**Kick-off memo: six-wheel rover chassis**

Schools and student clubs want a rover that they can build in class, then wire and program themselves. It must cope with ground that stops a flat robot car. We will sell it from our catalogue as a kit without electronics, 3,000 a year, for dry indoor use.

We are a small sheet-cutting and kit-packing shop. We have no moulds and will commission none for this kit. Students assemble it with a screwdriver and a small spanner.

Targets:

- **Payload:** 0.5 kg of battery and boards, on a platform of at least 180 × 120 mm.
- **Size:** at most 330 × 230 × 210 mm with the sensor fitted, to suit classroom storage trays. At most 850 g without payload.
- **Driving:** with the payload and a 7.4 V supply, at least 0.4 m/s on a level floor. It must also climb a 20° ramp and turn on the spot.
- **Rough ground:** with both front, both middle or both rear wheels on a 35 mm plank laid across its path, all six wheels still touch.
- **Abuse:** 40 N rearward on a front wheel (a run into a wall), 20 N sideways on a rear wheel, and a 100 N hand on the middle of the platform.
- **Spares:** motors and wheels must be replaceable from any hobby dealer.

It must accept:

- an HC-SR04 range finder facing forward, removable. Its board is 45 mm wide, with two 16 mm cans 26 mm apart;
- a micro servo at the front, which a user may add later to turn the range finder. Its body is 23 × 12.2 mm and its screws are 28 mm apart;
- the users' own motor leads. Each ends in a keyed plug of 5.8 × 4.5 mm section, which must reach a driver board on top.

## Design

## What the targets ask of each wheel

The chassis will weigh about 750 g, so with payload it is 1.25 kg, or 12.3 N: about 2 N a wheel.

- Ramp: 12.3 N × sin 20° = 4.2 N. On six 65 mm wheels that is 4.2 / 6 × 32.5 = 23 N mm each.
- Turning on the spot, friction 1: the four end wheels scrub sideways, 4 × 2.04 N × 117 mm = 955 N mm. Over a 180 mm track that needs 5.3 N a side, or 57 N mm a wheel.
- Wall: 40 N on one overhung wheel. This is the hardest load on the drive.

## Keeping six wheels down

| Choice | Options | Verdict |
|---|---|---|
| Suspension | Six wheels on a rigid frame | With the front pair on a 35 mm plank, the middle pair hangs about 18 mm in the air |
| | Rockers with a differential, plus bogies | Also follows one-sided bumps, but adds two loaded pivots and a linkage across the platform |
| | **Fixed side arms, one bogie a side** | Meets the plank target with two pivots |
| Turning | Steered corner wheels | Four more actuators and steering bearings |
| | **Different speeds left and right** | No added parts; the motors must stand the scrub |
| Leg | One 2.5 mm plate | 20 N sideways at axle height × 53 mm on the 23 mm³ beside the motor window gives 46 MPa, too much for notched acrylic |
| | **Two plates with the gearbox between** | The gearbox ties them. Shared evenly, the load gives 23 MPa in each, before the peaks at the windows and inner corners, which are still to be worked out |

The pivot is 58 mm ahead of the deck's middle and the rear axle 118 mm behind it. The bogies therefore carry 118/176, or 67%, of a central load on four wheels. Every wheel gets about a sixth.

The bogie's legs are 82.5 mm long at 45°. A motor lying along the leg ends 27.5 mm from the pivot, outside the arm's 17.5 mm lobe. The axles come 117 and 118 mm apart, and the length is 234 + 65 = 299 mm.

## How far the bogie may swing

With the front pair on the plank, the bogie tilts 17° to the floor and the body 5° the same way, so the pivot turns about 13°. With the middle pair up, the two angles add to 22°. With the rear pair up it is 11°.

The stops are at 30° with the front wheel up and 28° with the middle wheel up. Both use the front angle brackets, with no extra piece. At 28° the middle leg lies flat on the brackets' pointed ends before its motor reaches the arm. At 30° a tooth on each bogie plate meets the bracket's front edge, well before the 45° dead centre.

The plates alternate: arm, bogie plate, arm, bogie plate. The outer bogie plate turns on a 6 mm nylon spacer clamped between the arms. The inner one turns on a 3 mm long nylon bush under a screw's collar. The holes are 6.2 mm. A 2.5 mm plate on a 3 mm bush leaves 0.5 mm end play, so tightening the screw cannot lock the pivot.

## Motors that any hobby dealer stocks

The straight "BO" gearmotor and its 65 × 25 mm wheel answer the spares target and need no moulds from us. It gives 34 N mm rated, 80 N mm peak and 150 rpm. That covers the ramp continuously and the turn for short spells. Free speed is 2.5 rev/s × 204 mm = 0.51 m/s.

The wheel has no bearing of its own. It overhangs on the gearbox's acetal shaft, which is 5.4 mm across with flats 3.6 mm apart. From the shoulder to the wheel's middle is 17 mm, so the wall load gives 40 × 17 / 10 mm³ = 68 MPa, about the yield of acetal. An outboard bearing would need a third plate outside each wheel. The overhang stays open until the steel shaft named below is found.

## Sheet parts and how they are made

| Piece | Count | Material | Process and what it asks |
|---|---|---|---|
| Deck | 1 | Acrylic, 4 mm | Laser cut, flat |
| Side arm | 4 | Acrylic, 2.5 mm | Laser cut; one outline serves both sides |
| Bogie plate | 4 | Acrylic, 2.5 mm | Laser cut; one outline serves both sides |
| Sensor upright, foot, holder key | 1 each | Acrylic, 2.5 mm; the key 4 mm, like the deck | Laser cut; joined by tenons and one screw |
| Angle bracket | 8 | Steel DC01, 1.52 mm | Progressive die at 24,000 a year; zinc plated, then a clinch nut pressed in |
| Gearmotors, wheels, pivot spacers, bushes, screws | – | – | Bought |

At 3,000 kits a year laser cutting needs no tool, and one sheet thickness serves every plate but the deck and the key that fills its opening. Acrylic leaves the laser with a finished edge but cracks at notches, so the motor windows and the deck's openings have 0.5 mm corner radii. The bracket and motor screws are tightened to only 0.15 N m, and wave washers keep them tight.

The deck is 200 × 142 mm and rests on eight brackets, 1.2 mm above the arms. It is the only member that joins the two sides.

## Sensor, servo and leads

The front opening is 23.3 × 12.5 mm, with servo screw holes 28 mm apart. As sold, an acrylic key fills it. The range finder's upright passes its tenons through the foot into the key, which squares the holder. One M3 screw clamps the stack finger-tight. The foot also has a hole and slots for a servo horn. Two more openings of the same size at the rear have no screw holes.

The users' leads run between the arm plates and cross the inner arm where its top edge rounds away. They are clipped under the deck. A plug then passes the 16 × 7.5 mm cable slot. I advise one driver bridge a motor, limited to 1.5 A: 9 A for six, behind a 10 A fuse.

## Building and repairing it

1. Bolt two brackets to each arm, upper screws first.
2. Screw the pivot spacer to the outer arm and lay the outer bogie plate over it.
3. Lay in three gearmotors, add the inner arm, and bolt the rear motor.
4. Add the inner bogie plate, bush and pivot screw, then bolt the other two motors.
5. Screw the deck to both sides from above. The clinch nuts need no spanner.
6. Press on the wheels and fit the sensor holder.

Wheels pull off. A front or middle motor comes out once the inner bogie plate is off. A rear motor means taking that side off the deck and opening it.

## Check against the brief

The model below still has the acetal wheel shafts. It can't be released until they are changed as the table says.

| Target | Verdict |
|---|---|
| 0.5 kg payload | Met: 5 N × 180 / 4 = 225 N mm on 466 mm³ of deck, 0.5 MPa; acrylic breaks at about 70 MPa |
| Platform 180 × 120 mm | Met: 200 × 142 mm overall; the sensor's foot takes 22 × 33 mm of it and leaves 165 mm of length clear behind it. If the buyer wants 180 mm clear with the sensor on, which is to be asked, the deck must grow by 15 mm |
| 330 × 230 × 210 mm | Met: 299 × 205 × 184 mm on a level floor; 321 mm long with a bogie at its 30° stop |
| 850 g | Not shown yet. By sum: plates and brackets 311 g, motors and wheels 348 g, screws and small parts 76 g, together 735 g, within the 750 g counted above. Steel shafts can bring it to 735 + 6 × 8 = 783 g. The first kit is still to be weighed, as the masses of motors and wheels are estimates and only 67 g are left |
| 0.4 m/s | Met: 0.51 m/s free, slightly less with payload. At 0.4 m/s each motor still has (1 − 0.4 / 0.51) × 80 = 17 N mm, or 3.1 N for all six: a quarter of the weight, far above the tyres' rolling drag |
| 20° ramp | Met: 23 of 34 N mm rated, at 783 g too |
| Turn on the spot | Met for short turns only: 57 N mm on a grippy floor, or 59 at 783 g, is above the rating, below the 80 N mm peak |
| 35 mm plank | Met: 13°, 22° and 11° against stops at 30° and 28° |
| 40 N into a wall | Not met with the acetal shaft, which has no margin at 68 MPa. This load and the sideways one need a gearmotor with a steel output shaft of the same section, at most 8 g heavier; whether any hobby dealer stocks one has to be found out, and the wheel's socket and the gearbox tested with it |
| 20 N sideways | Not met with the acetal shaft; at the tyre's edge it gives 20 × 32.5 / 10 = 65 MPa in the same shaft. The legs are open too, until their peaks are known |
| 100 N hand | To be tested. If the tyres slide outward, the deck sees 100 × 180 / 4 = 4,500 N mm. In 2.5 mm acrylic that is a mean of 25 MPa with higher peaks near slots and brackets. I count no margin there, and a deck that cracks can cut the hand. Deck and holder key are therefore cut from 4 mm acrylic, which gives a mean of 25 × (2.5 / 4)² = 10 MPa and costs a second sheet thickness and 48 g. The test has to show that the peaks are harmless too |
| Spares | Met with the acetal shaft: common gearmotor and wheel. Open with the steel one |
| Range finder, servo, plugs | Met by size: 17 mm eyes 26 mm apart, and the servo opening and cable slot given above. The leads as drawn have 129 mm beyond the inner arm for the 120 mm to the driver board's farthest corner, so users must not make them shorter; turning the range finder on the servo's horn is to be tested |

One more limit follows from the fixed arms. A bump under one side only lifts one pivot of a rigid frame, so a wheel elsewhere loses load or lifts. A differential would cure that, at the price of the linkage that I left out. Whether the schools' ground calls for it must be asked before release.

design.py (build123d, millimetres) builds the pieces and their assembly, and ends with product, the parts list, where each made piece names the folder of its shop programs. Its other words: bodies: what moves as one, the first standing still; joins: how the copies of a body hold; joints: a tree, each at 0 in the pose drawn; stops: copies that meet at the end of a range; couples: gears, screws, belts and cables; rolls: how it runs on the floor; cables: drawn only; order: each copy with the way it comes from, and how far; show: about six seconds of the product at work; along: threaded on before the wire is fixed; carries: the load of its use; yearly: how many are made in a year; spec: the ratings, loads, sizes and flows of such a product; drives: what moves each axis; tools: tool points with their payload. Part 1 of 2:

FILE: design.py
"""Six-wheel bogie rover chassis in laser-cut acrylic. x runs to the rear, y to the rover's right, z up."""
from math import acos, cos, degrees, radians, sin, tan

from build123d import *


# ---- Sheet and M3 hardware
SHEET = 2.5
M3, M3_PITCH, M3_CLEAR, M3_CLOSE = 3, 0.5, 3.4, 3.2
NUT_AF, NUT_H = 5.5, 2.4
WASHER_D, WASHER_BORE, WASHER_T = 7, 3.2, 0.5
COLLAR_D, COLLAR_T, COLLAR_HEAD, PAN_HEAD = 7.5, 0.7, (5.4, 2.35), (5.6, 2.4)  # DIN 967 and ISO 7045 heads
BRACKET_SCREW_L, MOTOR_SCREW_L, PIVOT_SCREW_L, HOLDER_SCREW_L = 8, 30, 12, 16
CLINCH_D, CLINCH_H, CLINCH_SHANK_D, CLINCH_SHANK_L = 6.3, 1.5, 4.2, 0.9  # self-clinching nut

# ---- Wheel, the 65 x 25 one that is sold with the BO gearmotor
TYRE_R, TYRE_W = 32.5, 25
TREAD_BLOCKS, TREAD_DEPTH = 24, 0.9
SHOULDER_FROM, SHOULDER_L = 7.3, 5
CHEVRON_FROM, CHEVRON_TO, CHEVRON_L, CHEVRON_SWEEP, CROWN_HALF = 0.6, 5.8, 3.6, 3, 6.3
TYRE_WALL, BEAD_W = 1.7, 2
RIM_R, RIM_W, FLANGE_T, BARREL_R, LEDGE_R = 26, 24, 1.3, 22.7, 20.5
SEAT_R = 24.5
SPOKES, SPOKE_TIP_W, SPOKE_FLARE, VALLEY_R = 5, 5.4, 11, 3
STAR_Z, SPOKE_TIP_Z, SPOKE_T, LEDGE_T = 11, 8.8, 2, 1.4
DIMPLE_AT, DIMPLE_D = 15.5, 1.4
CUP_R, CUP_FLOOR_R, CUP_FLOOR_Z, CUP_WALL = 9, 7.3, 3.5, 1.6
HUB_R, BOSS_Z = 4.6, 8
RIB_T, RIB_Z, ROOT_R = 1.3, 3, 0.4
WHEEL_GAP, HUB_GAP = 5.5, 1  # tyre and hub from the outer plate; the rim runs clear of the motor screws' tips
SOCKET_FLATS = 3.5  # 0.1 tight on the shaft's flats

# ---- Gearmotor, straight BO type: x from the output shaft toward the motor, z toward the wheel
BOX_W, BOX_T, BOX_NOSE, BOX_END, BOX_CORNER, BOX_EDGE = 22.5, 19, 11, 25.5, 4, 1.5
BOX_WALL, SEAM = 1.2, 12
NECK_T, NECK_END, CRADLE_END, BRIDGE_AT, BRIDGE_END, BRIDGE_W = 17.2, 37.5, 46, 51.6, 53, 5
LUG_D, LUG_T, LUG_AT = 5.5, 3, 13.5
NECK_PAD_AT, NECK_PAD, NECK_PAD_H = 32, (2.5, 5), 1
BOSS_D, BOSS_H, PIP_D = 7.5, 1.5, 3.6
MOUNT_AT, MOUNT_PITCH, MOUNT_HOLE = 20.3, 17.5, 3.1
SHAFT_D, SHAFT_FLATS, SHAFT_OUT = 5.4, 3.6, 7  # BO two-flat shaft, 7 beyond the plate on the wheel's side only
TAIL_D, TAIL_END = 4, -0.4  # the shaft's second journal, blind in the inboard half
CAN_D, CAN_FLATS, CAN_FROM, CAN_TO, CAP_END = 20, 15, 26.5, 46.5, 50.6  # size 130 motor
CAN_WALL, ARMATURE_D, SPINDLE_D, SPINDLE_END = 0.5, 12.6, 2, 55
TAB_AT, TAB_PITCH, TAB_W, TAB_T, TAB_Z = 48.5, 10, 2, 0.3, 1
CASE_SCREW_AT, CASE_SCREW_PITCH, CASE_SCREW_D, CASE_SCREW_L, CASE_SCREW_SUNK = 23.2, 12, 2, 13, 1.6
MOTOR_Z = BOX_T / 2
# Four stages, 48 to 1: (teeth, from z, to z) of each wheel and of the pinion that is one piece with it
MODULE, BACKLASH, END_PLAY, RUN_PLAY, PIN_D = 0.5, 0.14, 0.1, 0.06, 2
MOTOR_TEETH, PINION_FROM, PINION_TO = 8, 17.5, 21.5
CROWN, CROWN_PINION = (30, 5.2, 6.7), (10, 6.7, 10.8)
SECOND, SECOND_PINION = (36, 8.4, 10.6), (18, 10.6, 14.2)
THIRD, THIRD_PINION = (28, 12.1, 14), (14, 14, 17.3)
OUTPUT = (32, 14.3, 17.3)
LAYSHAFT = MODULE * (OUTPUT[0] + THIRD_PINION[0]) / 2
PIN_FROM, PIN_L = 0.6, 17.6
STAGES = (-OUTPUT[0] / THIRD_PINION[0], -THIRD[0] / SECOND_PINION[0], -SECOND[0] / CROWN_PINION[0], CROWN[0] / MOTOR_TEETH)

# ---- Legs, all alike from the axle upward
LEG_ANGLE, LEG_W, TIP_W, TIP_END, TIP_R = 45, 34, 25, 11.5, 4
STEP_FROM, STEP_TO, STEP_R = 14, 20.5, 3
SHAFT_HOLE, PIP_HOLE = 8, 4
WINDOW_FROM, WINDOW_TO, WINDOW_W = 29, 53, 12
CORNER_R = 0.5  # in windows and notches

# ---- Bogie and side arm
BOGIE_LEG, PIVOT_X, REAR_X = 82.5, -58, 118
BEAM_H, LOBE_ANGLE, KNEE_R = 35, 40, 25
ARM_Y = 72  # outer face of the outer arm
# Pivot: the outer bogie plate runs on a smooth tapped spacer between the arms, the inner one on a bush under the inboard screw's collar
PIVOT_D, PIVOT_PLAY, BUSH_L, PIVOT_CHAMFER = 6, 0.2, 3, 0.3
# Stops: the front brackets meet the middle leg before its motor meets the arm, and a tooth on the apex well before dead centre at 45
BOGIE_RANGE = [-28, 30]
TOOTH_FACE, TOOTH_ROOT, TOOTH_R = (11, 19), (25, 80), 1  # heights at which it meets the bracket; angles of its root
BOGIE_SPAN = BOGIE_LEG * cos(radians(LEG_ANGLE))
PIVOT_Z = TYRE_R + BOGIE_LEG * sin(radians(LEG_ANGLE))
PLATE_PITCH = SHEET + BOX_T
BOGIE_Y = ARM_Y - SHEET - (BUSH_L - SHEET) / 2  # outer face of the outer bogie plate, in the middle of its end play

# ---- Angle brackets
BRACKET_X = (-27, 31)  # two brackets for each of the four arm plates
BRACKET_W, BRACKET_REACH = 9, 6.5
BRACKET_T, BRACKET_BEND_R, BRACKET_END_R, BRACKET_HOLE = 1.52, 0.8, 3, 3.4
BRACKET_DROPS = (7, 18)  # side screws below the deck
BRACKET_SLANT, BRACKET_TIP_R = LEG_ANGLE + BOGIE_RANGE[0], 1  # the long leg's pointed end lies flat on the raised middle leg
BRACKET_TIP = (LEG_W / 2 - (BRACKET_X[0] - PIVOT_X) * sin(radians(BRACKET_SLANT))) / cos(radians(BRACKET_SLANT))  # its height above the pivot

# ---- Deck
DECK_L, DECK_W, DECK_T, DECK_R, DECK_GAP = 200, 142, 4, 5, 1.2  # the holder key is as thick
DECK_Z = PIVOT_Z + BEAM_H + DECK_GAP  # underside
BRACKET_L = DECK_Z - PIVOT_Z - BRACKET_TIP
FRONT_SERVO_X, REAR_SERVO = -80, (66, 57)  # a rear servo hangs between the two arm plates
SERVO_L, SERVO_W = 23.3, 12.5  # for an SG90 micro servo, 23 x 12.2 at most; the three openings alike
SERVO_SCREW_PITCH, SERVO_SCREW_D, FRONT_HOLE_X = 28, 2.2, -93
CABLE_SLOT = (12, 0, 16, 7.5, 90)  # slots: x, y, length, width, angle
SERVO_LEAD_SLOT = (-64, 0, 9, 3, 90)
SIDE_SLOT_Y, SIDE_SLOT_W, SIDE_SLOTS = 53, 5, ((-41, 12), (0, 9))  # x, length
DRIVER_SLOTS = ((-34.5, 18, 7, 3.2, -50), (-34.5, -18, 7, 3.2, 0), (1, 18, 7.5, 3.2, 90), (1, -18, 7.5, 3.2, 90))
CONTROLLER_SLOTS = ((48.5, 31, 7.5, 3.2, 90), (76, 31, 8, 3.2, 0), (43, -21, 7.5, 3.2, 0), (88, -21, 5.5, 3.2, 0))

# ---- The kit's detachable holder for an HC-SR04 range finder, bolted over the front servo opening
HEAD_W, HEAD_H, HEAD_Z, STEM_W = 62, 26, 37, 20
CRYSTAL_GAP, EAR_PITCH, EAR_D = (12.5, 19), 53, 3  # the ears lie beyond the module's 45 board, for a tie behind it
RANGER_CAN_D, EYE_PITCH, EYE_PLAY = 16, 26, 1  # the HC-SR04's two cans pass freely; the tie holds its board to the upright
TENON_W, TENON_PITCH, TENON_PLAY = 5, 15, 0.4
NUT_SEAT, NUT_SEAT_R, SCREW_ROOM = 4, 0.2, 11
FOOT_L, FOOT_W, FOOT_FRONT = 22, 33, 7
HORN_AT, HORN_D, HORN_SLOT, HORN_SLOT_PITCH = 9.5, 6.5, (5.5, 2.6), 18
# A key fills the opening: it backs the foot and squares the holder by its tenons; a wide washer closes the opening from below
HOLDER_X, KEY_PLAY, CLAMP_D, CLAMP_T = FRONT_SERVO_X, 0.2, 20, 1.5

# ---- What the buyer adds to each motor: two leads, a JST PH plug that passes the cable slot, and a clip at each end
WIRE_D, WIRE_BEND = 1.2, 4.5
CLIP_AT, CLIP_BASE, CLIP_BASE_T, CLIP_L = 68, 8, 1, 4
PLUG_PITCH, PLUG_SIZE, PLUG_KEY = 2, (3.6, 5.8, 6.85), 0.9
RUN_Z, PLUG_FREE = 98, 12  # the leads' height between the arm plates; a plug's distance from its clip
# Front, middle and rear lead: its shift from the channel's middle, the x at which it crosses the inner arm, its plug's x and y under the deck
LEAD_WAYS = ((-2.5, 45.5, -76, 34), (2.5, 48.5, -70, 25), (0, 51.5, -62, 11))

LOW = (Align.CENTER, Align.CENTER, Align.MIN)
HIGH = (Align.CENTER, Align.CENTER, Align.MAX)
SIDES = (-1, 1)  # left, right


def along(origin, angle, x, y=0):
    """The point x along and y to the left of a line that leaves origin at angle."""
    c, s = cos(radians(angle)), sin(radians(angle))
    return origin[0] + x * c - y * s, origin[1] + x * s + y * c


# ======== Acrylic plates

BOGIE_LEGS = (((-BOGIE_SPAN, TYRE_R - PIVOT_Z), LEG_ANGLE), ((BOGIE_SPAN, TYRE_R - PIVOT_Z), 180 - LEG_ANGLE))
REAR_LEG = ((REAR_X - PIVOT_X, TYRE_R - PIVOT_Z), 180 - LEG_ANGLE)
ARM_HOLES = [(x - PIVOT_X, BEAM_H + DECK_GAP - drop) for x in BRACKET_X for drop in BRACKET_DROPS]
DECK_HOLES = [(x, side * (ARM_Y - SHEET - BRACKET_REACH - k * PLATE_PITCH)) for side in SIDES for k in (0, 1) for x in BRACKET_X]


def leg_tip(axle, angle):
    """Corners round the stepped end of a leg, anticlockwise, each with its radius."""
    half = [(STEP_TO, LEG_W / 2, STEP_R), (STEP_FROM, TIP_W / 2, STEP_R), (-TIP_END, TIP_W / 2, TIP_R)]
    return [(along(axle, angle, x, y), r) for x, y, r in half + [(x, -y, r) for x, y, r in reversed(half)]]


def rounded_outline(corners):
    """A face through corners (point, radius)."""
    with BuildSketch() as outline:
        Polygon(*[point for point, _ in corners], align=None)
        for point, radius in corners:
            if radius:
                fillet(outline.vertices().sort_by_distance((*point, 0))[0], radius)
    return outline.sketch


def motor_openings():
    """What a leg needs for its gearmotor: shaft hole, locating hole, two screw holes and the window over the tabs."""
    with BuildSketch() as openings:
        Circle(SHAFT_HOLE / 2)
        with Locations((LAYSHAFT, 0)):
            Circle(PIP_HOLE / 2)
        with Locations((MOUNT_AT, MOUNT_PITCH / 2), (MOUNT_AT, -MOUNT_PITCH / 2)):
            Circle(M3_CLEAR / 2)
        with Locations(((WINDOW_FROM + WINDOW_TO) / 2, 0)):
            RectangleRounded(WINDOW_TO - WINDOW_FROM, WINDOW_W, CORNER_R)
    return openings.sketch


def make_side_arm():
    """Origin on the bogie pivot, which lies level with the beam's lower edge."""
    axle, angle = REAR_LEG
    lobe_r, lobe, leg = BEAM_H / 2, radians(LOBE_ANGLE), radians(LEG_ANGLE)
    leg_x = lambda z, edge: axle[0] - (z - axle[1]) / tan(leg) + edge * LEG_W / 2 / sin(leg)
    lobe_x = lambda z, edge: z / tan(lobe) + edge * lobe_r / sin(lobe)
    outline = rounded_outline([
        *leg_tip(axle, angle),
        ((leg_x(BEAM_H, 1), BEAM_H), KNEE_R), ((lobe_x(BEAM_H, -1), BEAM_H), KNEE_R),
        (along((0, 0), LOBE_ANGLE, 0, lobe_r), 0), (along((0, 0), LOBE_ANGLE, 0, -lobe_r), 0),
        ((lobe_x(0, 1), 0), CORNER_R), ((leg_x(0, -1), 0), CORNER_R)])
    openings = motor_openings()
    with BuildPart() as arm:
        with BuildSketch():
            add(outline)
            Circle(lobe_r)
            Circle(M3_CLOSE / 2, mode=Mode.SUBTRACT)
            with Locations(*ARM_HOLES):
                Circle(M3_CLEAR / 2, mode=Mode.SUBTRACT)
            with Locations(Location(axle, angle)):
                add(openings, mode=Mode.SUBTRACT)
        extrude(amount=SHEET)
    return arm.part


def make_bogie_plate():
    """Origin on the pivot."""
    apex = LEG_W / 2 / cos(radians(LEG_ANGLE))
    outline = rounded_outline([*leg_tip(*BOGIE_LEGS[0]), ((0, -apex), CORNER_R), *leg_tip(*BOGIE_LEGS[1]),
                               ((0, apex), LEG_W / 2)])  # round apex
    roots = [(along((0, 0), angle, LEG_W / 2 - 1), 0) for angle in TOOTH_ROOT]
    face = [(along((0, 0), BOGIE_RANGE[1], BRACKET_X[0] - BRACKET_W / 2 - PIVOT_X, z), TOOTH_R) for z in TOOTH_FACE]
    tooth, openings = rounded_outline([roots[0], *face, roots[1]]), motor_openings()
    with BuildPart() as plate:
        with BuildSketch() as blank:
            add(outline)
            add(tooth)
            for point, _ in roots:
                fillet(blank.vertices().sort_by_distance((*point, 0))[0], STEP_R)
            Circle((PIVOT_D + PIVOT_PLAY) / 2, mode=Mode.SUBTRACT)
            with Locations(*[Location(axle, angle) for axle, angle in BOGIE_LEGS]):
                add(openings, mode=Mode.SUBTRACT)
        extrude(amount=SHEET)
    return plate.part


def make_deck():
    side_slots = [(x, side * SIDE_SLOT_Y, length, SIDE_SLOT_W, 0) for side in SIDES for x, length in SIDE_SLOTS]
    with BuildPart() as deck:
        with BuildSketch():
            RectangleRounded(DECK_L, DECK_W, DECK_R)
            with Locations(*DECK_HOLES):
                Circle(M3_CLEAR / 2, mode=Mode.SUBTRACT)
            with Locations(*[(REAR_SERVO[0], side * REAR_SERVO[1]) for side in SIDES]):
                RectangleRounded(SERVO_L, SERVO_W, CORNER_R, mode=Mode.SUBTRACT)
            with Locations((FRONT_SERVO_X, 0)):
                RectangleRounded(SERVO_W, SERVO_L, CORNER_R, mode=Mode.SUBTRACT)
            with Locations((FRONT_HOLE_X, 0), *[(FRONT_SERVO_X, side * SERVO_SCREW_PITCH / 2) for side in SIDES]):
                Circle(SERVO_SCREW_D / 2, mode=Mode.SUBTRACT)
            for x, y, length, width, angle in (CABLE_SLOT, SERVO_LEAD_SLOT, *side_slots, *DRIVER_SLOTS, *CONTROLLER_SLOTS):
                with Locations((x, y)):
                    SlotOverall(length, width, rotation=angle, mode=Mode.SUBTRACT)
        extrude(amount=DECK_T)
    return deck.part


def make_sensor_upright():
    """Origin in the middle of the edge that stands on the foot. The tenons pass the foot and end in the key."""
    with BuildPart() as upright:
        with BuildSketch():
            Rectangle(STEM_W, HEAD_Z, align=(Align.CENTER, Align.MIN))
            with GridLocations(TENON_PITCH, 0, 2, 1):
                Rectangle(TENON_W, SHEET + DECK_T - TENON_PLAY, align=(Align.CENTER, Align.MAX))
            with Locations((0, HEAD_Z)):
                SlotOverall(HEAD_W, HEAD_H)
                Rectangle(*CRYSTAL_GAP, mode=Mode.SUBTRACT)
                with GridLocations(EYE_PITCH, 0, 2, 1):
                    Circle((RANGER_CAN_D + EYE_PLAY) / 2, mode=Mode.SUBTRACT)
                with GridLocations(EAR_PITCH, 0, 2, 1):
                    Circle(EAR_D / 2, mode=Mode.SUBTRACT)
            # T-slot for the screw and its nut, which bears on flat ledges out to its full width
            with Locations((0, SCREW_ROOM)):
                RectangleRounded(M3_CLOSE, SCREW_ROOM + SHEET, CORNER_R, align=(Align.CENTER, Align.MAX), mode=Mode.SUBTRACT)
            with Locations((0, NUT_SEAT)):
                RectangleRounded(NUT_AF + TENON_PLAY, NUT_H + TENON_PLAY, NUT_SEAT_R, align=(Align.CENTER, Align.MIN), mode=Mode.SUBTRACT)
        extrude(amount=SHEET)
    return upright.part


def make_sensor_foot():
    """Origin under the upright's screw. The large hole and its two slots take a servo horn."""
    with BuildPart() as foot:
        with BuildSketch():
            with Locations((FOOT_L / 2 - FOOT_FRONT, 0)):
                RectangleRounded(FOOT_L, FOOT_W, CORNER_R)
            Circle(M3_CLEAR / 2, mode=Mode.SUBTRACT)
            with GridLocations(0, TENON_PITCH, 1, 2):
                Rectangle(SHEET + TENON_PLAY, TENON_W + TENON_PLAY, mode=Mode.SUBTRACT)
            with Locations((HORN_AT, 0)):
                Circle(HORN_D / 2, mode=Mode.SUBTRACT)
                with GridLocations(0, HORN_SLOT_PITCH, 1, 2):
                    SlotOverall(*HORN_SLOT, rotation=90, mode=Mode.SUBTRACT)
        extrude(amount=SHEET)
    return foot.part


def make_holder_key():
    """It lies in the front servo opening; a notch in each end takes a tenon."""
    with BuildPart() as key:
        with BuildSketch():
            RectangleRounded(SERVO_W - KEY_PLAY, SERVO_L - KEY_PLAY, 2 * CORNER_R)
            Circle(M3_CLOSE / 2, mode=Mode.SUBTRACT)
            with GridLocations(0, TENON_PITCH + TENON_W, 1, 2):
                Rectangle(SHEET + TENON_PLAY, 2 * TENON_W + KEY_PLAY, mode=Mode.SUBTRACT)
        extrude(amount=DECK_T)
    return key.part


def make_angle_bracket():
    """The long leg lies on z = 0 and runs to -y; the short leg, which takes a clinch nut, stands at y = 0."""
    short_leg, rise = BRACKET_REACH + BRACKET_W / 2, BRACKET_W / 2 * tan(radians(BRACKET_SLANT))
    outline = rounded_outline([((0, -BRACKET_L), 0), ((BRACKET_W / 2, rise - BRACKET_L), BRACKET_TIP_R), ((BRACKET_W / 2, 0), 0),
                               ((-BRACKET_W / 2, 0), 0), ((-BRACKET_W / 2, rise - BRACKET_L), BRACKET_TIP_R)])
    with BuildPart() as bracket:
        with BuildSketch(Plane.YZ) as section:
            Polygon((-BRACKET_L, 0), (0, 0), (0, short_leg), (-BRACKET_T, short_leg), (-BRACKET_T, BRACKET_T), (-BRACKET_L, BRACKET_T), align=None)
            fillet(section.vertices().sort_by_distance((0, 0, 0))[0], BRACKET_BEND_R + BRACKET_T)
            fillet(section.vertices().sort_by_distance((-BRACKET_T, BRACKET_T, 0))[0], BRACKET_BEND_R)
        extrude(amount=BRACKET_W / 2, both=True)
        extrude(outline, amount=short_leg, mode=Mode.INTERSECT)
        fillet(bracket.edges().filter_by(Axis.Y).group_by(Axis.Z)[-1], BRACKET_END_R)
        with Locations(*[(0, -drop, BRACKET_T) for drop in BRACKET_DROPS]):
            Hole(BRACKET_HOLE / 2)
        with Locations(Location((0, 0, BRACKET_REACH), (-90, 0, 0))):
            Hole(CLINCH_SHANK_D / 2)
    return bracket.part


# ======== Wheel, bought with its tyre on: axis z, the outer face toward +z

HUB_END = HUB_GAP - WHEEL_GAP - TYRE_W / 2
SOCKET_FLOOR = SHAFT_OUT - WHEEL_GAP - TYRE_W / 2
STAR_BACK = [(CUP_R + CUP_WALL / 2, STAR_Z - SPOKE_T), (LEDGE_R, SPOKE_TIP_Z - SPOKE_T), (SEAT_R - 1, SPOKE_TIP_Z - SPOKE_T)]


def make_rim():
    face, ledge_z = RIM_W / 2, SPOKE_TIP_Z - SPOKE_T
    seat_z = face - FLANGE_T
    cup_back = [(CUP_FLOOR_R + 1, CUP_FLOOR_Z - CUP_WALL), STAR_BACK[0]]

    with BuildPart() as star:  # five tapered spokes on a shallow cone
        with BuildSketch(Plane.XY.offset(ledge_z)) as spokes:
            root_w = SPOKE_TIP_W + 2 * BARREL_R * tan(radians(SPOKE_FLARE))
            with PolarLocations(0, SPOKES):
                Polygon((0, -root_w / 2), (SEAT_R, -SPOKE_TIP_W / 2), (SEAT_R, SPOKE_TIP_W / 2), (0, root_w / 2), align=None)
            fillet(spokes.vertices().sort_by_distance((0, 0, 0))[:SPOKES], VALLEY_R)
        extrude(amount=face - ledge_z, taper=2)
        with BuildSketch(Plane.XZ):
            Polygon(*STAR_BACK, (SEAT_R - 1, SPOKE_TIP_Z), (CUP_R + CUP_WALL / 2, STAR_Z), align=None)
        revolve(axis=Axis.Z, mode=Mode.INTERSECT)

    with BuildPart() as ribs:  # one behind each spoke, from the hub to the barrel
        with BuildSketch(Plane.XY.offset(STAR_Z)):
            with PolarLocations(HUB_R / 2, SPOKES):
                Rectangle(SEAT_R, RIB_T, align=(Align.MIN, Align.CENTER))
        extrude(amount=-face - 4, taper=1)
        with BuildSketch(Plane.XZ):
            Polygon((HUB_R - 1, -3), (CUP_R, 0.5), (LEDGE_R - 3, RIB_Z), (SEAT_R - 1, -1), (SEAT_R - 1, ledge_z + 1),
                    (CUP_R + 0.5, STAR_Z - 1.5), (CUP_FLOOR_R + 0.5, CUP_FLOOR_Z - 0.8), (HUB_R - 1, CUP_FLOOR_Z - 0.8), align=None)
        revolve(axis=Axis.Z, mode=Mode.INTERSECT)

    with BuildPart() as rim:
        with BuildSketch(Plane.XZ) as barrel:  # the barrel with its two flanges, stepped lip and inner ledge
            Polygon((RIM_R, face), (SEAT_R, face), (SEAT_R - 0.3, face - 0.4), (BARREL_R + 0.4, face - 0.4),
                    (BARREL_R, ledge_z + LEDGE_T), (LEDGE_R + 0.1, ledge_z + LEDGE_T), (LEDGE_R, ledge_z), (BARREL_R, ledge_z),
                    (BARREL_R + 0.35, 0.7 - face), (BARREL_R + 1, -face), (RIM_R, -face), (RIM_R, -seat_z - 0.1),
                    (SEAT_R, -seat_z), (SEAT_R, seat_z), (RIM_R, seat_z + 0.1), align=None)
            for corner in ((BARREL_R, ledge_z), (BARREL_R, ledge_z + LEDGE_T)):
                fillet(barrel.vertices().sort_by_distance((*corner, 0))[0], ROOT_R)
        revolve(axis=Axis.Z)
        with BuildSketch(Plane.XZ) as hub:  # cupped centre, boss and hub
            Polygon((0, BOSS_Z), (0, HUB_END), (HUB_R - 0.35, HUB_END), (HUB_R, CUP_FLOOR_Z - CUP_WALL), *cup_back,
                    (CUP_R + CUP_WALL / 2 + 0.1, STAR_Z - SPOKE_T + 0.1), (CUP_R + CUP_WALL / 2, STAR_Z), (CUP_R, STAR_Z),
                    (CUP_FLOOR_R, CUP_FLOOR_Z), (HUB_R + 0.2, CUP_FLOOR_Z), (HUB_R, BOSS_Z), align=None)
            for corner, radius in (((HUB_R, BOSS_Z), 0.6), ((CUP_FLOOR_R, CUP_FLOOR_Z), 1), (cup_back[0], 2),
                                   ((HUB_R + 0.2, CUP_FLOOR_Z), ROOT_R), ((HUB_R, CUP_FLOOR_Z - CUP_WALL), ROOT_R)):
                fillet(hub.vertices().sort_by_distance((*corner, 0))[0], radius)
        revolve(axis=Axis.Z)
        add(star.part)
        add(ribs.part)
        # Two-flat socket for the BO shaft, with a lead-in; the hub is cored out beyond its floor
        with BuildSketch(Plane.XY.offset(HUB_END)):
            Circle(SHAFT_D / 2)
            Rectangle(SHAFT_D, SOCKET_FLATS, mode=Mode.INTERSECT)
        extrude(amount=SOCKET_FLOOR - HUB_END, mode=Mode.SUBTRACT)
        chamfer(rim.faces().sort_by(Axis.Z)[0].inner_wires()[0].edges(), 0.4)
        with Locations((0, 0, SOCKET_FLOOR)):
            Cone(1.7, 1.5, BOSS_Z - CUP_WALL - SOCKET_FLOOR, align=LOW, mode=Mode.SUBTRACT)
        with Locations((0, 0, (STAR_Z + SPOKE_TIP_Z) / 2 - 0.3)):
            with PolarLocations(DIMPLE_AT, SPOKES):
                Cone(DIMPLE_D / 2 - 0.2, DIMPLE_D / 2 + 0.4, 1.5, align=LOW, mode=Mode.SUBTRACT)
    return rim.part


def make_tyre():
    wall, base = TYRE_W / 2, TYRE_R - TREAD_DEPTH
    bead = RIM_W / 2 - FLANGE_T
    both = lambda half: half + [(r, -z) for r, z in reversed(half)]
    shoulder, lining = (base - 0.3, wall), (base - TYRE_WALL - 0.2, wall - TYRE_WALL - 0.2)

    with BuildPart() as tread:  # one pitch: two shoulder blocks and the two halves of a chevron
        with BuildSketch(Plane.YZ.offset(RIM_R)):
            for side in SIDES:
                with Locations((0, side * (SHOULDER_FROM + wall) / 2)):
                    RectangleRounded(SHOULDER_L, wall - SHOULDER_FROM, CORNER_R)
                corners = [(-CHEVRON_L / 2, side * CHEVRON_TO), (CHEVRON_L / 2, side * CHEVRON_TO),
                           (CHEVRON_L / 2 - CHEVRON_SWEEP, side * CHEVRON_FROM), (-CHEVRON_L / 2 - CHEVRON_SWEEP, side * CHEVRON_FROM)]
                Polygon(*corners[::-side], align=None)
        extrude(amount=TYRE_R - RIM_R + 1)
        with BuildSketch(Plane.XZ) as crown:
            Polygon(*both([(TYRE_R, CROWN_HALF), (TYRE_R - 0.2, wall - 0.4), (base - 1.6, wall - 0.15), (base - 1, wall - 3)]), align=None)
            fillet(crown.vertices().group_by(Axis.X)[-2], 1)
        revolve(axis=Axis.Z, mode=Mode.INTERSECT)

    with BuildPart() as tyre:
        with BuildSketch(Plane.XZ) as carcass:  # hollow, with a bead behind each flange of the rim
            Polygon(*both([(base, CROWN_HALF), shoulder, (RIM_R + 1.5, wall), (RIM_R, RIM_W / 2), (RIM_R, bead + 0.1), (SEAT_R, bead),
                           (SEAT_R, bead - BEAD_W), (RIM_R + 0.6, bead - BEAD_W), (RIM_R + 2, lining[1]), lining,
                           (base - TYRE_WALL, CROWN_HALF)]), align=None)
            for (r, z), radius in ((shoulder, 1.6), (lining, 0.8)):
                fillet([carcass.vertices().sort_by_distance((r, side * z, 0))[0] for side in SIDES], radius)
        revolve(axis=Axis.Z)
        with PolarLocations(0, TREAD_BLOCKS):
            add(tread.part)
    return tyre.part


# ======== Gearmotor, bought as one unit: the case halves, motor can and end cap stand in the gearbox's own frame

MOUNT_HOLES = [(MOUNT_AT, side * MOUNT_PITCH / 2) for side in SIDES]
CASE_SCREWS = [(CASE_SCREW_AT, side * CASE_SCREW_PITCH / 2) for side in SIDES]
FLAT_Z = MOTOR_Z - CAN_FLATS / 2


def across(x):
    """The plane square to the motor's axis at x."""
    return Plane((x, 0, MOTOR_Z), x_dir=(0, 1, 0), z_dir=(1, 0, 0))


def flatted(d, flats):
    """A round with two flats."""
    with BuildSketch() as section:
        Circle(d / 2)
        Rectangle(d, flats, mode=Mode.INTERSECT)
    return section.sketch


def gearbox_shell():
    """Both halves of the case, before they are parted."""
    neck, bore = flatted(BOX_W - 0.2, NECK_T), flatted(CAN_D, CAN_FLATS)
    with BuildPart() as shell:
        with BuildSketch() as outline:
            with Locations(((BOX_END - BOX_NOSE) / 2, 0)):
                Rectangle(BOX_END + BOX_NOSE, BOX_W)
            fillet(outline.vertices().group_by(Axis.X)[0], BOX_CORNER)
        extrude(amount=BOX_T)
        fillet(shell.edges().group_by(Axis.Z)[0] + shell.edges().group_by(Axis.Z)[-1], BOX_EDGE)
        with BuildSketch(Plane.XY.offset(BOX_WALL)):  # gear chamber, less the screw bosses
            with Locations(((BOX_END - BOX_NOSE) / 2, 0)):
                RectangleRounded(BOX_END + BOX_NOSE - 2 * BOX_WALL, BOX_W - 2 * BOX_WALL, BOX_CORNER - BOX_WALL)
            with Locations(*[(BOX_END - 2.5, side * BOX_W / 2) for side in SIDES]):
                RectangleRounded(10, 15, 3, mode=Mode.SUBTRACT)
        extrude(amount=BOX_T - 2 * BOX_WALL, mode=Mode.SUBTRACT)
        with BuildSketch(across(BOX_END - BOX_WALL / 2)):
            add(neck)
        extrude(amount=BRIDGE_END - BOX_END + BOX_WALL / 2)
        with BuildSketch(Plane.XY.offset(MOTOR_Z)):  # a raised pad on each flat of the neck
            with Locations((NECK_PAD_AT, 0)):
                RectangleRounded(*NECK_PAD, CORNER_R)
        extrude(amount=NECK_T / 2 + NECK_PAD_H, both=True)
        with BuildSketch(across(CAN_FROM)):
            add(bore)
        extrude(amount=BRIDGE_AT - CAN_FROM, mode=Mode.SUBTRACT)
        with Locations(across(BOX_END)):
            Cylinder(3.1, 6, mode=Mode.SUBTRACT)
        with Locations(*MOUNT_HOLES):
            Cylinder(MOUNT_HOLE / 2, BOX_T, align=LOW, mode=Mode.SUBTRACT)
        with Locations(*[(x, y, BOX_T) for x, y in CASE_SCREWS]):
            CounterBoreHole(CASE_SCREW_D / 2, 1.8, CASE_SCREW_SUNK, CASE_SCREW_L + 3)
    return shell.part


def make_gearbox_case():
    """The inboard half: it carries the output shaft's tail, cradles the motor and holds it by a bridge over the end cap."""
    shell = gearbox_shell()
    with BuildPart() as case:
        add(shell)
        split(bisect_by=Plane.XY.offset(SEAM), keep=Keep.BOTTOM)
        with Locations((CRADLE_END, 0, SEAM - BRIDGE_W)):
            Box(BOX_W, BOX_W, BOX_T, align=(Align.MIN, Align.CENTER, Align.MAX), mode=Mode.SUBTRACT)
        with Locations(across(BRIDGE_AT)):
            Cylinder(1.5, 6, mode=Mode.SUBTRACT)
        with BuildSketch(Plane.XY.offset(MOTOR_Z - LUG_T / 2)):
            with Locations((-LUG_AT, 0)):
                Circle(LUG_D / 2)
                Rectangle(LUG_AT - BOX_NOSE, LUG_D, align=(Align.MIN, Align.CENTER))
                Circle(1, mode=Mode.SUBTRACT)
        extrude(amount=LUG_T)
        Cylinder(BOSS_D / 2, BOSS_H, align=HIGH)
        # A pillar round the shaft's tail and one under the gear pin: x, outside radius, top, bore, floor
        for x, radius, top, bore, floor in ((0, 3, SECOND[1], TAIL_D + RUN_PLAY, TAIL_END - END_PLAY), (LAYSHAFT, 2.2, CROWN[1], PIN_D, PIN_FROM)):
            with Locations((x, 0, BOX_WALL)):
                Cylinder(radius, top - END_PLAY - BOX_WALL, align=LOW)
            with Locations((x, 0, floor)):
                Cylinder(bore / 2, top - floor, align=LOW, mode=Mode.SUBTRACT)
    return case.part


def make_gearbox_cover():
    """The wheel's side: it carries the output shaft's plain bearing and the locating pip."""
    shell = gearbox_shell()
    with BuildPart() as cover:
        add(shell)
        split(bisect_by=Plane.XY.offset(SEAM), keep=Keep.TOP)
        split(bisect_by=Plane.YZ.offset(NECK_END), keep=Keep.BOTTOM)
        with Locations((0, 0, OUTPUT[2] + END_PLAY)):
            Cylinder(BOSS_D / 2, BOX_T + BOSS_H - OUTPUT[2] - END_PLAY, align=LOW)
            Cylinder((SHAFT_D + RUN_PLAY) / 2, BOX_T, mode=Mode.SUBTRACT)
        with Locations((LAYSHAFT, 0, OUTPUT[2] + END_PLAY)):
            Cylinder(PIP_D / 2, BOX_T + BOSS_H - OUTPUT[2] - END_PLAY, align=LOW)
        with Locations((LAYSHAFT, 0, PIN_FROM)):
            Cylinder(PIN_D / 2, PIN_L, align=LOW, mode=Mode.SUBTRACT)
    return cover.part


def make_motor_can():
    """Drawn steel can with its two arc magnets and the front bush."""
    outside, inside = flatted(CAN_D, CAN_FLATS), flatted(CAN_D - 2 * CAN_WALL, CAN_FLATS - 2 * CAN_WALL)
    with BuildPart() as can:
        with BuildSketch(across(CAN_FROM)):
            add(outside)
        extrude(amount=CAN_TO - CAN_FROM)
        with BuildSketch(across(CAN_FROM + CAN_WALL)):
            add(inside)
        extrude(amount=CAN_TO - CAN_FROM, mode=Mode.SUBTRACT)
        with BuildSketch(across(CAN_FROM + 3)):
            add(inside)
            Circle(ARMATURE_D / 2 + 0.4, mode=Mode.SUBTRACT)
            Rectangle(7, CAN_D, mode=Mode.SUBTRACT)
        extrude(amount=12)
        for x, length, width in ((CAN_TO, 3, 2), (NECK_END + 1.5, 2.5, 0.8)):  # crimp notches and vents
            with Locations(*[(x, side * CAN_D / 4, FLAT_Z + CAN_FLATS) for side in SIDES]):
                Box(length, width, CAN_WALL, align=HIGH, mode=Mode.SUBTRACT)
        with Locations(across(CAN_FROM)):
            Cylinder(3, 1.6, align=HIGH)
            Cylinder((SPINDLE_D + RUN_PLAY) / 2, 4, mode=Mode.SUBTRACT)
    return can.part


def make_motor_end_cap():
    outside, inside = flatted(CAN_D, CAN_FLATS), flatted(CAN_D - 4, CAN_FLATS - 4)
    with BuildPart() as cap:
        with BuildSketch(across(CAN_TO)):
            add(outside)
        extrude(amount=CAP_END - CAN_TO)
        fillet(cap.faces().sort_by(Axis.X)[-1].edges(), 1.2)
        with BuildSketch(across(CAN_TO)):
            add(inside)
        extrude(amount=CAP_END - CAN_TO - 1, mode=Mode.SUBTRACT)
        with Locations(across(CAP_END)):
            Cylinder(4.5, BRIDGE_AT - CAP_END, align=LOW)
            Cylinder((SPINDLE_D + RUN_PLAY) / 2, 4, mode=Mode.SUBTRACT)
        with Locations(*[(TAB_AT, side * TAB_PITCH / 2, 0) for side in SIDES]):
            Box(TAB_T, TAB_W, MOTOR_Z, align=LOW, mode=Mode.SUBTRACT)
    return cap.part


def make_motor_tab():
    """Solder tab, which runs on inside the cap as the brush arm. Origin in its eye."""
    with BuildPart() as tab:
        with BuildSketch(Plane.YZ):
            with Locations((0, -0.9)):
                RectangleRounded(TAB_W, MOTOR_Z - 0.2, 0.6, align=(Align.CENTER, Align.MIN))
            Circle(0.4, mode=Mode.SUBTRACT)
        extrude(amount=TAB_T / 2, both=True)
    return tab.part


def make_motor_rotor():
    """Spindle, three-pole armature and commutator along z, measured from the output shaft."""
    with BuildPart() as rotor:
        with Locations((0, 0, PINION_FROM)):
            Cylinder(SPINDLE_D / 2, SPINDLE_END - PINION_FROM, align=LOW)
        with BuildSketch(Plane.XY.offset(CAN_FROM + 4.5)):
            Circle(ARMATURE_D / 2)
            with PolarLocations(ARMATURE_D / 2, 3):
                Rectangle(7, 1.5, mode=Mode.SUBTRACT)
        extrude(amount=9)
        with Locations((0, 0, CAN_FROM + 2.5)):  # windings
            Cylinder(ARMATURE_D / 2 - 1.5, 13, align=LOW)
        with Locations((0, 0, CAN_FROM + CAN_WALL + END_PLAY)):
            Cylinder(2, CAP_END - 1 - CAN_FROM - CAN_WALL - 2 * END_PLAY, align=LOW)
    return rotor.part


def gear_outline(teeth, gap_first=False):
    """Involute teeth of 20 degrees, each flank drawn as one arc. A tooth, or else a gap, lies on +x."""
    pitch_r = MODULE * teeth / 2
    base_r, tip_r, root_r = pitch_r * cos(radians(20)), pitch_r + 0.9 * MODULE, pitch_r - 1.25 * MODULE
    involute = lambda r: degrees(tan(acos(min(base_r / r, 1))) - acos(min(base_r / r, 1)))
    half = lambda r: 90 / teeth - degrees(BACKLASH / 2 / pitch_r) + involute(pitch_r) - involute(r)
    with BuildSketch() as gear:
        with BuildLine():
            for k in range(teeth):
                mid = (k + gap_first / 2) * 360 / teeth
                rise, fall = ([along((0, 0), mid + way * half(r), r) for r in (root_r, pitch_r, tip_r)] for way in (-1, 1))
                ThreePointArc(*rise)
                Line(rise[2], fall[2])
                ThreePointArc(*fall)
                Line(fall[0], along((0, 0), mid + 360 / teeth - half(root_r), root_r))
        make_face()
    return gear.sketch


def compound_gear(wheel, pinion, hub_from, axle_d, gap_first):
    outlines = [gear_outline(row[0], gap_first) for row in (wheel, pinion)]
    with BuildPart() as gear:
        for outline, (_, low, high) in zip(outlines, (wheel, pinion)):
            with BuildSketch(Plane.XY.offset(low)):
                add(outline)
            extrude(amount=high - low)
        with Locations((0, 0, hub_from)):
            Cylinder(axle_d / 2 + 0.8, wheel[2] - hub_from, align=LOW)
        Cylinder((axle_d + RUN_PLAY) / 2, BOX_T, align=LOW, mode=Mode.SUBTRACT)
    return gear.part


def make_motor_pinion():
    outline = gear_outline(MOTOR_TEETH)
    with BuildPart() as pinion:
        with BuildSketch(Plane.XY.offset(PINION_FROM)):
            add(outline)
            Circle(SPINDLE_D / 2, mode=Mode.SUBTRACT)
        extrude(amount=PINION_TO - PINION_FROM)
    return pinion.part


def make_crown_gear():
    teeth, low, high = CROWN
    pitch_r, tip_z = MODULE * teeth / 2, MOTOR_Z - MODULE * (MOTOR_TEETH / 2 - 0.7)
    outline = gear_outline(CROWN_PINION[0], gap_first=True)
    with BuildPart() as tooth:
        with BuildSketch(Plane.YZ.offset(pitch_r - 0.6)):
            Polygon((-0.45, high), (0.45, high), (0.1, tip_z), (-0.1, tip_z), align=None)
        extrude(amount=1.3)
    with BuildPart() as crown:
        with Locations((0, 0, low)):
            Cylinder(pitch_r + 0.8, high - low, align=LOW)
        with PolarLocations(0, teeth, start_angle=180 / teeth):
            add(tooth.part)
        with BuildSketch(Plane.XY.offset(CROWN_PINION[1])):
            add(outline)
        extrude(amount=CROWN_PINION[2] - CROWN_PINION[1])
        Cylinder((PIN_D + RUN_PLAY) / 2, BOX_T, align=LOW, mode=Mode.SUBTRACT)
    return crown.part


def make_second_gear():
    return compound_gear(SECOND, SECOND_PINION, SECOND[1], SHAFT_D, gap_first=False)


def make_third_gear():
    return compound_gear(THIRD, THIRD_PINION, CROWN_PINION[2] + END_PLAY, PIN_D, gap_first=True)


def make_output_shaft():
    """Last gear and BO two-flat shaft in one; it runs in both halves of the case, and the second gear turns freely on it."""
    outline, end = gear_outline(OUTPUT[0]), flatted(SHAFT_D, SHAFT_FLATS)
    with BuildPart() as shaft:
        with BuildSketch(Plane.XY.offset(OUTPUT[1])):
            add(outline)
        extrude(amount=OUTPUT[2] - OUTPUT[1])
        with Locations((0, 0, SECOND[1])):
            Cylinder(SHAFT_D / 2, BOX_T + SHEET + HUB_GAP - SECOND[1], align=LOW)
            Cylinder(TAIL_D / 2, SECOND[1] - TAIL_END, align=HIGH)
        with BuildSketch(Plane.XY.offset(BOX_T + SHEET + HUB_GAP)):  # the hub stops on the shoulder where the flats begin
            add(end)
        extrude(amount=SHAFT_OUT - HUB_GAP)
        chamfer(shaft.faces().sort_by(Axis.Z)[-1].edges(), 0.3)
    return shaft.part


def make_gear_pin():
    with BuildPart() as pin:
        Cylinder(PIN_D / 2, PIN_L, align=LOW)
    return pin.part


# ======== Standard parts


def cross_head_screw(d, length, head_d, head_h, collar=False):
    """Pan head with a cross recess; with a collar it is DIN 967."""
    with BuildPart() as screw:
        with BuildSketch(Plane.XZ):
            with BuildLine():
                foot = [(COLLAR_D / 2, 0), (COLLAR_D / 2, COLLAR_T), (head_d / 2, COLLAR_T)] if collar else [(head_d / 2, 0)]
                Polyline((0.28 * head_d, head_h), (0, head_h), (0, -length), (0.4 * d, -length), (d / 2, 0.1 * d - length), (d / 2, 0),
                         *foot, (head_d / 2, 0.45 * head_h))
                RadiusArc((head_d / 2, 0.45 * head_h), (0.28 * head_d, head_h), -0.35 * head_d)
            make_face()
        revolve(axis=Axis.Z)
        for wing in (Plane.XZ, Plane.YZ):
            with BuildSketch(wing):
                Polygon((-0.15 * d, 0.3 * head_h), (0.15 * d, 0.3 * head_h), (0.52 * d, head_h), (-0.52 * d, head_h), align=None)
            extrude(amount=0.12 * d, both=True, mode=Mode.SUBTRACT)
    return screw.part


def make_case_screw():
    return cross_head_screw(CASE_SCREW_D, CASE_SCREW_L, 3.4, 1.4)


def make_bracket_screw():
    return cross_head_screw(M3, BRACKET_SCREW_L, *COLLAR_HEAD, collar=True)


def make_motor_screw():
    return cross_head_screw(M3, MOTOR_SCREW_L, *COLLAR_HEAD, collar=True)


def make_pivot_screw():
    return cross_head_screw(M3, PIVOT_SCREW_L, *COLLAR_HEAD, collar=True)


def make_holder_screw():
    return cross_head_screw(M3, HOLDER_SCREW_L, *PAN_HEAD)


def make_nut():
    with BuildPart() as nut:
        with BuildSketch():
            RegularPolygon(NUT_AF / 2, 6, major_radius=False)
        extrude(amount=NUT_H)
        with BuildSketch(Plane.XZ):
            Polygon((0, 0), (NUT_AF / 2, 0), (3.3, 0.4), (3.3, NUT_H - 0.4), (NUT_AF / 2, NUT_H), (0, NUT_H), align=None)
        revolve(axis=Axis.Z, mode=Mode.INTERSECT)
        Hole(M3 / 2)
    return nut.part


def make_clinch_nut():
    with BuildPart() as nut:
        Cylinder(CLINCH_D / 2, CLINCH_H, align=LOW)
        Cylinder(CLINCH_SHANK_D / 2, CLINCH_SHANK_L, align=HIGH)
        Hole(M3 / 2)
    return nut.part


def ring(d, height):
    with BuildPart() as part:
        Cylinder(d / 2, height, align=LOW)
        Hole(WASHER_BORE / 2)
    return part.part


def make_wave_washer():
    return ring(WASHER_D, WASHER_T)  # curved when free, drawn pressed flat


def journal(length, bore):
    """A smooth round spacer for a bogie plate to run on, with a lead-in at each end."""
    with BuildPart() as part:
        Cylinder(PIVOT_D / 2, length, align=LOW)
        chamfer(part.edges().filter_by(GeomType.CIRCLE), PIVOT_CHAMFER)
        Hole(bore / 2)
    return part.part


def make_pivot_spacer():
    return journal(BOX_T, M3)


def make_pivot_bush():
    return journal(BUSH_L, M3_CLOSE)


def make_clamp_washer():
    return ring(CLAMP_D, CLAMP_T)


def make_motor_plug():
    """JST PH two-way housing with its key; the wires enter at z = 0."""
    with BuildPart() as plug:
        Box(*PLUG_SIZE, align=LOW)
        with Locations((PLUG_SIZE[0] / 2, 0, 0)):
            Box(2 * PLUG_KEY, PLUG_PITCH, PLUG_SIZE[2] - 1, align=LOW)
        with Locations((0, 0, PLUG_SIZE[2])):
            with GridLocations(0, PLUG_PITCH, 1, 2):
                Box(0.8, 0.8, 4, align=HIGH, mode=Mode.SUBTRACT)
    return plug.part


def make_cable_clip():
    """Adhesive pad on z = 0; the hook presses two wires, which run along x, onto it."""
    with BuildPart() as clip:
        Box(CLIP_BASE, CLIP_BASE, CLIP_BASE_T, align=LOW)
        with BuildSketch(Plane.YZ):
            with Locations((0, CLIP_BASE_T)):
                Rectangle(2 * WIRE_D + 2, WIRE_D + 1, align=(Align.CENTER, Align.MIN))
                Rectangle(2 * WIRE_D + 0.1, WIRE_D, align=(Align.CENTER, Align.MIN), mode=Mode.SUBTRACT)
                Rectangle(CLIP_BASE, WIRE_D / 2, align=(Align.MIN, Align.MIN), mode=Mode.SUBTRACT)
        extrude(amount=CLIP_L / 2, both=True)
    return clip.part


# ======== Places

# The six drives: name, side, axle's x, the leg's angle, outer face of the outer plate, turn of the wheel
STATIONS = (("front", PIVOT_X - BOGIE_SPAN, LEG_ANGLE, BOGIE_Y), ("middle", PIVOT_X + BOGIE_SPAN, 180 - LEG_ANGLE, BOGIE_Y),
            ("rear", REAR_X, 180 - LEG_ANGLE, ARM_Y))
SIDE_NAME = {-1: "left", 1: "right"}
DRIVES = [(f"{SIDE_NAME[side]} {name}", side, x, angle, y) for side in SIDES for name, x, angle, y in STATIONS]
WHEEL_TURNS = (-8, 34, -10, 0, 20, 30)
# Each gearbox's frame
BOXES = [Plane((x, side * (y - SHEET - BOX_T), TYRE_R), x_dir=(cos(radians(angle)), 0, sin(radians(angle))), z_dir=(0, side, 0))
         for _, side, x, angle, y in DRIVES]
WHEEL_Z = BOX_T + SHEET + WHEEL_GAP + TYRE_W / 2


def in_boxes(*spots):
    """Each of these places in each of the six gearboxes."""
    return [box.location * spot for box in BOXES for spot in spots]


def geared(stage, spot=Pos()):
    """The places of the gear that lies so many stages before the wheel, turned so that it meshes."""
    ratio = 1
    for step in STAGES[:stage]:
        ratio *= step
    return [box.location * spot * Rot(0, 0, turn * ratio) for box, turn in zip(BOXES, WHEEL_TURNS)]

def crosswise(x, y, z, way):
    """A place whose z axis points along way x y."""
    return Location((x, y, z), (-90 * way, 0, 0))


def plate_at(side, outer_y):
    return crosswise(PIVOT_X, side * (outer_y - SHEET / 2) + SHEET / 2, PIVOT_Z, -1)


def on_pivots(y, way):
    """A place on each pivot; way 1 points outboard."""
    return [crosswise(PIVOT_X, side * y, PIVOT_Z, way * side) for side in SIDES]


ON_MOTOR_AXIS = Location(Plane((0, 0, MOTOR_Z), x_dir=(0, 0, -1), z_dir=(1, 0, 0)))
ARM_FACES = (ARM_Y, ARM_Y - PLATE_PITCH)
# Every arm plate hangs on two brackets on its inboard face: side, 0 for the outer plate, that face, x
BRACKETS = [(side, k, y - SHEET, x) for side in SIDES for k, y in enumerate(ARM_FACES) for x in BRACKET_X]
# Their screws' heads face away from the gap between the plates: x, y under the head's washer, y of the nut, z, the way the head faces
SIDE_BOLTS = [(x, side * (y - BRACKET_T if k else y + SHEET), side * (y + SHEET if k else y - BRACKET_T), DECK_Z - drop, -side if k else side)
              for side, k, y, x in BRACKETS for drop in BRACKET_DROPS]
BUSH_END = ARM_FACES[1] - SHEET - BUSH_L
CHANNEL_Y = ARM_Y - SHEET - BOX_T / 2  # midway between the two plates of an arm
FOOT_TOP = DECK_Z + DECK_T + SHEET
PLUGS = [(x, side * y) for side in SIDES for *_, x, y in LEAD_WAYS]
PLUG_Z = DECK_Z - PLUG_SIZE[0] / 2 - 0.2

if __name__ == "__main__":
    deck, side_arm, bogie_plate, angle_bracket = make_deck(), make_side_arm(), make_bogie_plate(), make_angle_bracket()
    sensor_upright, sensor_foot, rim, tyre = make_sensor_upright(), make_sensor_foot(), make_rim(), make_tyre()
    gearbox_case, gearbox_cover, gear_pin, case_screw = make_gearbox_case(), make_gearbox_cover(), make_gear_pin(), make_case_screw()
    motor_can, motor_end_cap, motor_tab, motor_rotor = make_motor_can(), make_motor_end_cap(), make_motor_tab(), make_motor_rotor()
    motor_pinion, crown_gear, second_gear, third_gear = make_motor_pinion(), make_crown_gear(), make_second_gear(), make_third_gear()
    output_shaft, motor_plug, pivot_spacer = make_output_shaft(), make_motor_plug(), make_pivot_spacer()
    bracket_screw, motor_screw, pivot_screw, holder_screw = make_bracket_screw(), make_motor_screw(), make_pivot_screw(), make_holder_screw()
    wave_washer, clinch_nut, cable_clip = make_wave_washer(), make_clinch_nut(), make_cable_clip()
    nut, pivot_bush, holder_key, clamp_washer = make_nut(), make_pivot_bush(), make_holder_key(), make_clamp_washer()

    bracket_places = [Location(Plane((x, side * y, DECK_Z), x_dir=(side, 0, 0), z_dir=(0, -side, 0))) for side, _, y, x in BRACKETS]
    bracket_seats = [crosswise(x, y, z, way) for x, y, _, z, way in SIDE_BOLTS] + [Pos(x, y, DECK_Z + DECK_T) for x, y in DECK_HOLES]
    motor_seats = in_boxes(*[Location((x, y, -SHEET), (180, 0, 0)) for x, y in MOUNT_HOLES])
    holder_seat, on_washer = Location((HOLDER_X, 0, DECK_Z - CLAMP_T), (180, 0, 0)), Pos(0, 0, WASHER_T)
    pivot_seats = on_pivots(ARM_Y, 1)
    pivot_screw_places = [*[seat * on_washer for seat in pivot_seats], *on_pivots(BUSH_END, -1)]
    clip_places = in_boxes(Location((CLIP_AT, 0, BOX_T), (180, 0, 0))) + [Location((x + PLUG_FREE, y, DECK_Z), (180, 0, 0)) for x, y in PLUGS]
    nut_places = [*[crosswise(x, y, z, -way) for x, _, y, z, way in SIDE_BOLTS],
                  *in_boxes(*[Pos(x, y, BOX_T + SHEET) for x, y in MOUNT_HOLES]),
                  Pos(HOLDER_X, 0, FOOT_TOP + NUT_SEAT)]

    assembly = Compound(children=[
        Location((0, 0, DECK_Z)) * deck,  # Deck-1
        *[plate_at(side, y) * side_arm for side in SIDES for y in ARM_FACES],  # Side arm
        *[plate_at(side, y) * bogie_plate for side in SIDES for y in (BOGIE_Y, BOGIE_Y - PLATE_PITCH)],  # Bogie plate
        *[place * angle_bracket for place in bracket_places],  # Angle bracket
        Location((HOLDER_X, 0, DECK_Z + DECK_T)) * sensor_foot,  # Sensor foot-1
        Location((HOLDER_X - SHEET / 2, 0, FOOT_TOP), (90, 90, 0)) * sensor_upright,  # Sensor upright-1
        Location((HOLDER_X, 0, DECK_Z)) * holder_key,  # Holder key-1
        *[place * rim for place in geared(0, Pos(0, 0, WHEEL_Z))],  # Rim
        *[place * tyre for place in in_boxes(Pos(0, 0, WHEEL_Z))],  # Tyre
        *[place * gearbox_case for place in in_boxes(Pos())],  # Gearbox case
        *[place * gearbox_cover for place in in_boxes(Pos())],  # Gearbox cover
        *[place * motor_can for place in in_boxes(Pos())],  # Motor can
        *[place * motor_end_cap for place in in_boxes(Pos())],  # Motor end cap
        *[place * motor_tab for place in in_boxes(*[Pos(TAB_AT, side * TAB_PITCH / 2, TAB_Z) for side in SIDES])],  # Motor tab
        *[place * gear_pin for place in in_boxes(Pos(LAYSHAFT, 0, PIN_FROM))],  # Gear pin
        *[place * case_screw for place in in_boxes(*[Pos(x, y, BOX_T - CASE_SCREW_SUNK) for x, y in CASE_SCREWS])],  # Case screw
        *[place * output_shaft for place in geared(0)],  # Output shaft
        *[place * third_gear for place in geared(1, Pos(LAYSHAFT, 0, 0))],  # Third gear
        *[place * second_gear for place in geared(2)],  # Second gear
        *[place * crown_gear for place in geared(3, Pos(LAYSHAFT, 0, 0))],  # Crown gear
        *[place * motor_pinion for place in geared(4, ON_MOTOR_AXIS)],  # Motor pinion
        *[place * motor_rotor for place in geared(4, ON_MOTOR_AXIS)],  # Motor rotor
        *[place * on_washer * bracket_screw for place in bracket_seats],  # Bracket screw
        *[place * on_washer * motor_screw for place in motor_seats],  # Motor screw
        *[place * wave_washer for place in (*bracket_seats, *motor_seats, holder_seat, *pivot_seats)],  # Wave washer
        *[Location((x, y, DECK_Z - BRACKET_T), (180, 0, 0)) * clinch_nut for x, y in DECK_HOLES],  # Clinch nut
        *[place * nut for place in nut_places],  # Nut
        *[place * pivot_screw for place in pivot_screw_places],  # Pivot screw
        *[place * pivot_spacer for place in on_pivots(ARM_FACES[1], 1)],  # Pivot spacer
        *[place * pivot_bush for place in on_pivots(BUSH_END, 1)],  # Pivot bush
        Location((HOLDER_X, 0, DECK_Z - CLAMP_T)) * clamp_washer,  # Clamp washer-1
        holder_seat * on_washer * holder_screw,  # Holder screw-1
        *[Location(Plane((x, y, PLUG_Z), x_dir=(0, 0, -1), z_dir=(-1, 0, 0))) * motor_plug for x, y in PLUGS],  # Motor plug
        *[place * cable_clip for place in clip_places],  # Cable clip
    ])


# ======== Product


def copies(piece, *numbers):
    return [f"{piece}-{n}" for n in numbers]


def pair(piece, n, before=0):
    """The nth two copies of a piece."""
    return copies(piece, before + 2 * n - 1, before + 2 * n)


def male(d, pitch, length):
    return [{"male": True, "d": d, "pitch": pitch, "from": [0, 0, 0], "to": [0, 0, -length]}]


def spot(box, x, y, z):
    return list(box.from_local_coords((x, y, z)))


WHEEL = "wheel 65 x 25 for BO gear motors, five-spoke rim with rubber tyre"
GEARMOTOR = "DC gear motor, straight BO type with 48:1 gearbox, 3-9 V, 150 rpm"
# Finish, material and grams, 30 g in all. The can includes its ferrite magnets and the rotor its steel spindle and iron core
GEARMOTOR_PARTS = {
    "Gearbox case": ("white plastic", "ABS", 5), "Gearbox cover": ("white plastic", "ABS", 2.8),
    "Motor can": ("zinc steel", "steel DC01", 9.5), "Motor end cap": ("#f0d020 plastic", "PA6", 0.8),
    "Motor tab": ("copper", "copper", 0.05), "Motor rotor": ("copper", "copper", 7), "Motor pinion": ("white plastic", "acetal (POM)", 0.1),
    "Crown gear": ("white plastic", "acetal (POM)", 0.55), "Second gear": ("white plastic", "acetal (POM)", 1),
    "Third gear": ("white plastic", "acetal (POM)", 0.55), "Output shaft": ("white plastic", "acetal (POM)", 1.5),
    "Gear pin": ("steel", "steel C45", 0.45), "Case screw": ("blackened steel", "cold-heading steel C10C", 0.35)}
GEAR_BODIES = (("third gear", ["Third gear"]), ("second gear", ["Second gear"]), ("crown gear", ["Crown gear"]),
               ("rotor", ["Motor pinion", "Motor rotor"]))
MOTOR_NUTS_FROM, MOTOR_WASHERS_FROM = len(SIDE_BOLTS), len(SIDE_BOLTS) + len(DECK_HOLES)
HOLDER_NUT = f"Nut-{MOTOR_NUTS_FROM + 2 * len(DRIVES) + 1}"
PIVOT_WASHERS_FROM = MOTOR_WASHERS_FROM + 2 * len(DRIVES) + 1
HOLDER_WASHER = f"Wave washer-{PIVOT_WASHERS_FROM}"


def motor_stator(n):
    """What stands still in the nth gearmotor."""
    return [*[f"{piece}-{n}" for piece in ("Gearbox case", "Gearbox cover", "Motor can", "Motor end cap", "Gear pin")],
            *pair("Motor tab", n), *pair("Case screw", n)]


def gearmotor(n):
    return [*motor_stator(n), f"Output shaft-{n}", *[f"{piece}-{n}" for _, pieces in GEAR_BODIES for piece in pieces]]


def carrier(n):
    name, side = DRIVES[n - 1][:2]
    return "frame" if name.endswith("rear") else f"{SIDE_NAME[side]} bogie"


def outer_plate(n):
    """The plate on the wheel's side of the nth gearmotor."""
    first = 1 if DRIVES[n - 1][1] < 0 else 3
    return f"Side arm-{first}" if carrier(n) == "frame" else f"Bogie plate-{first}"
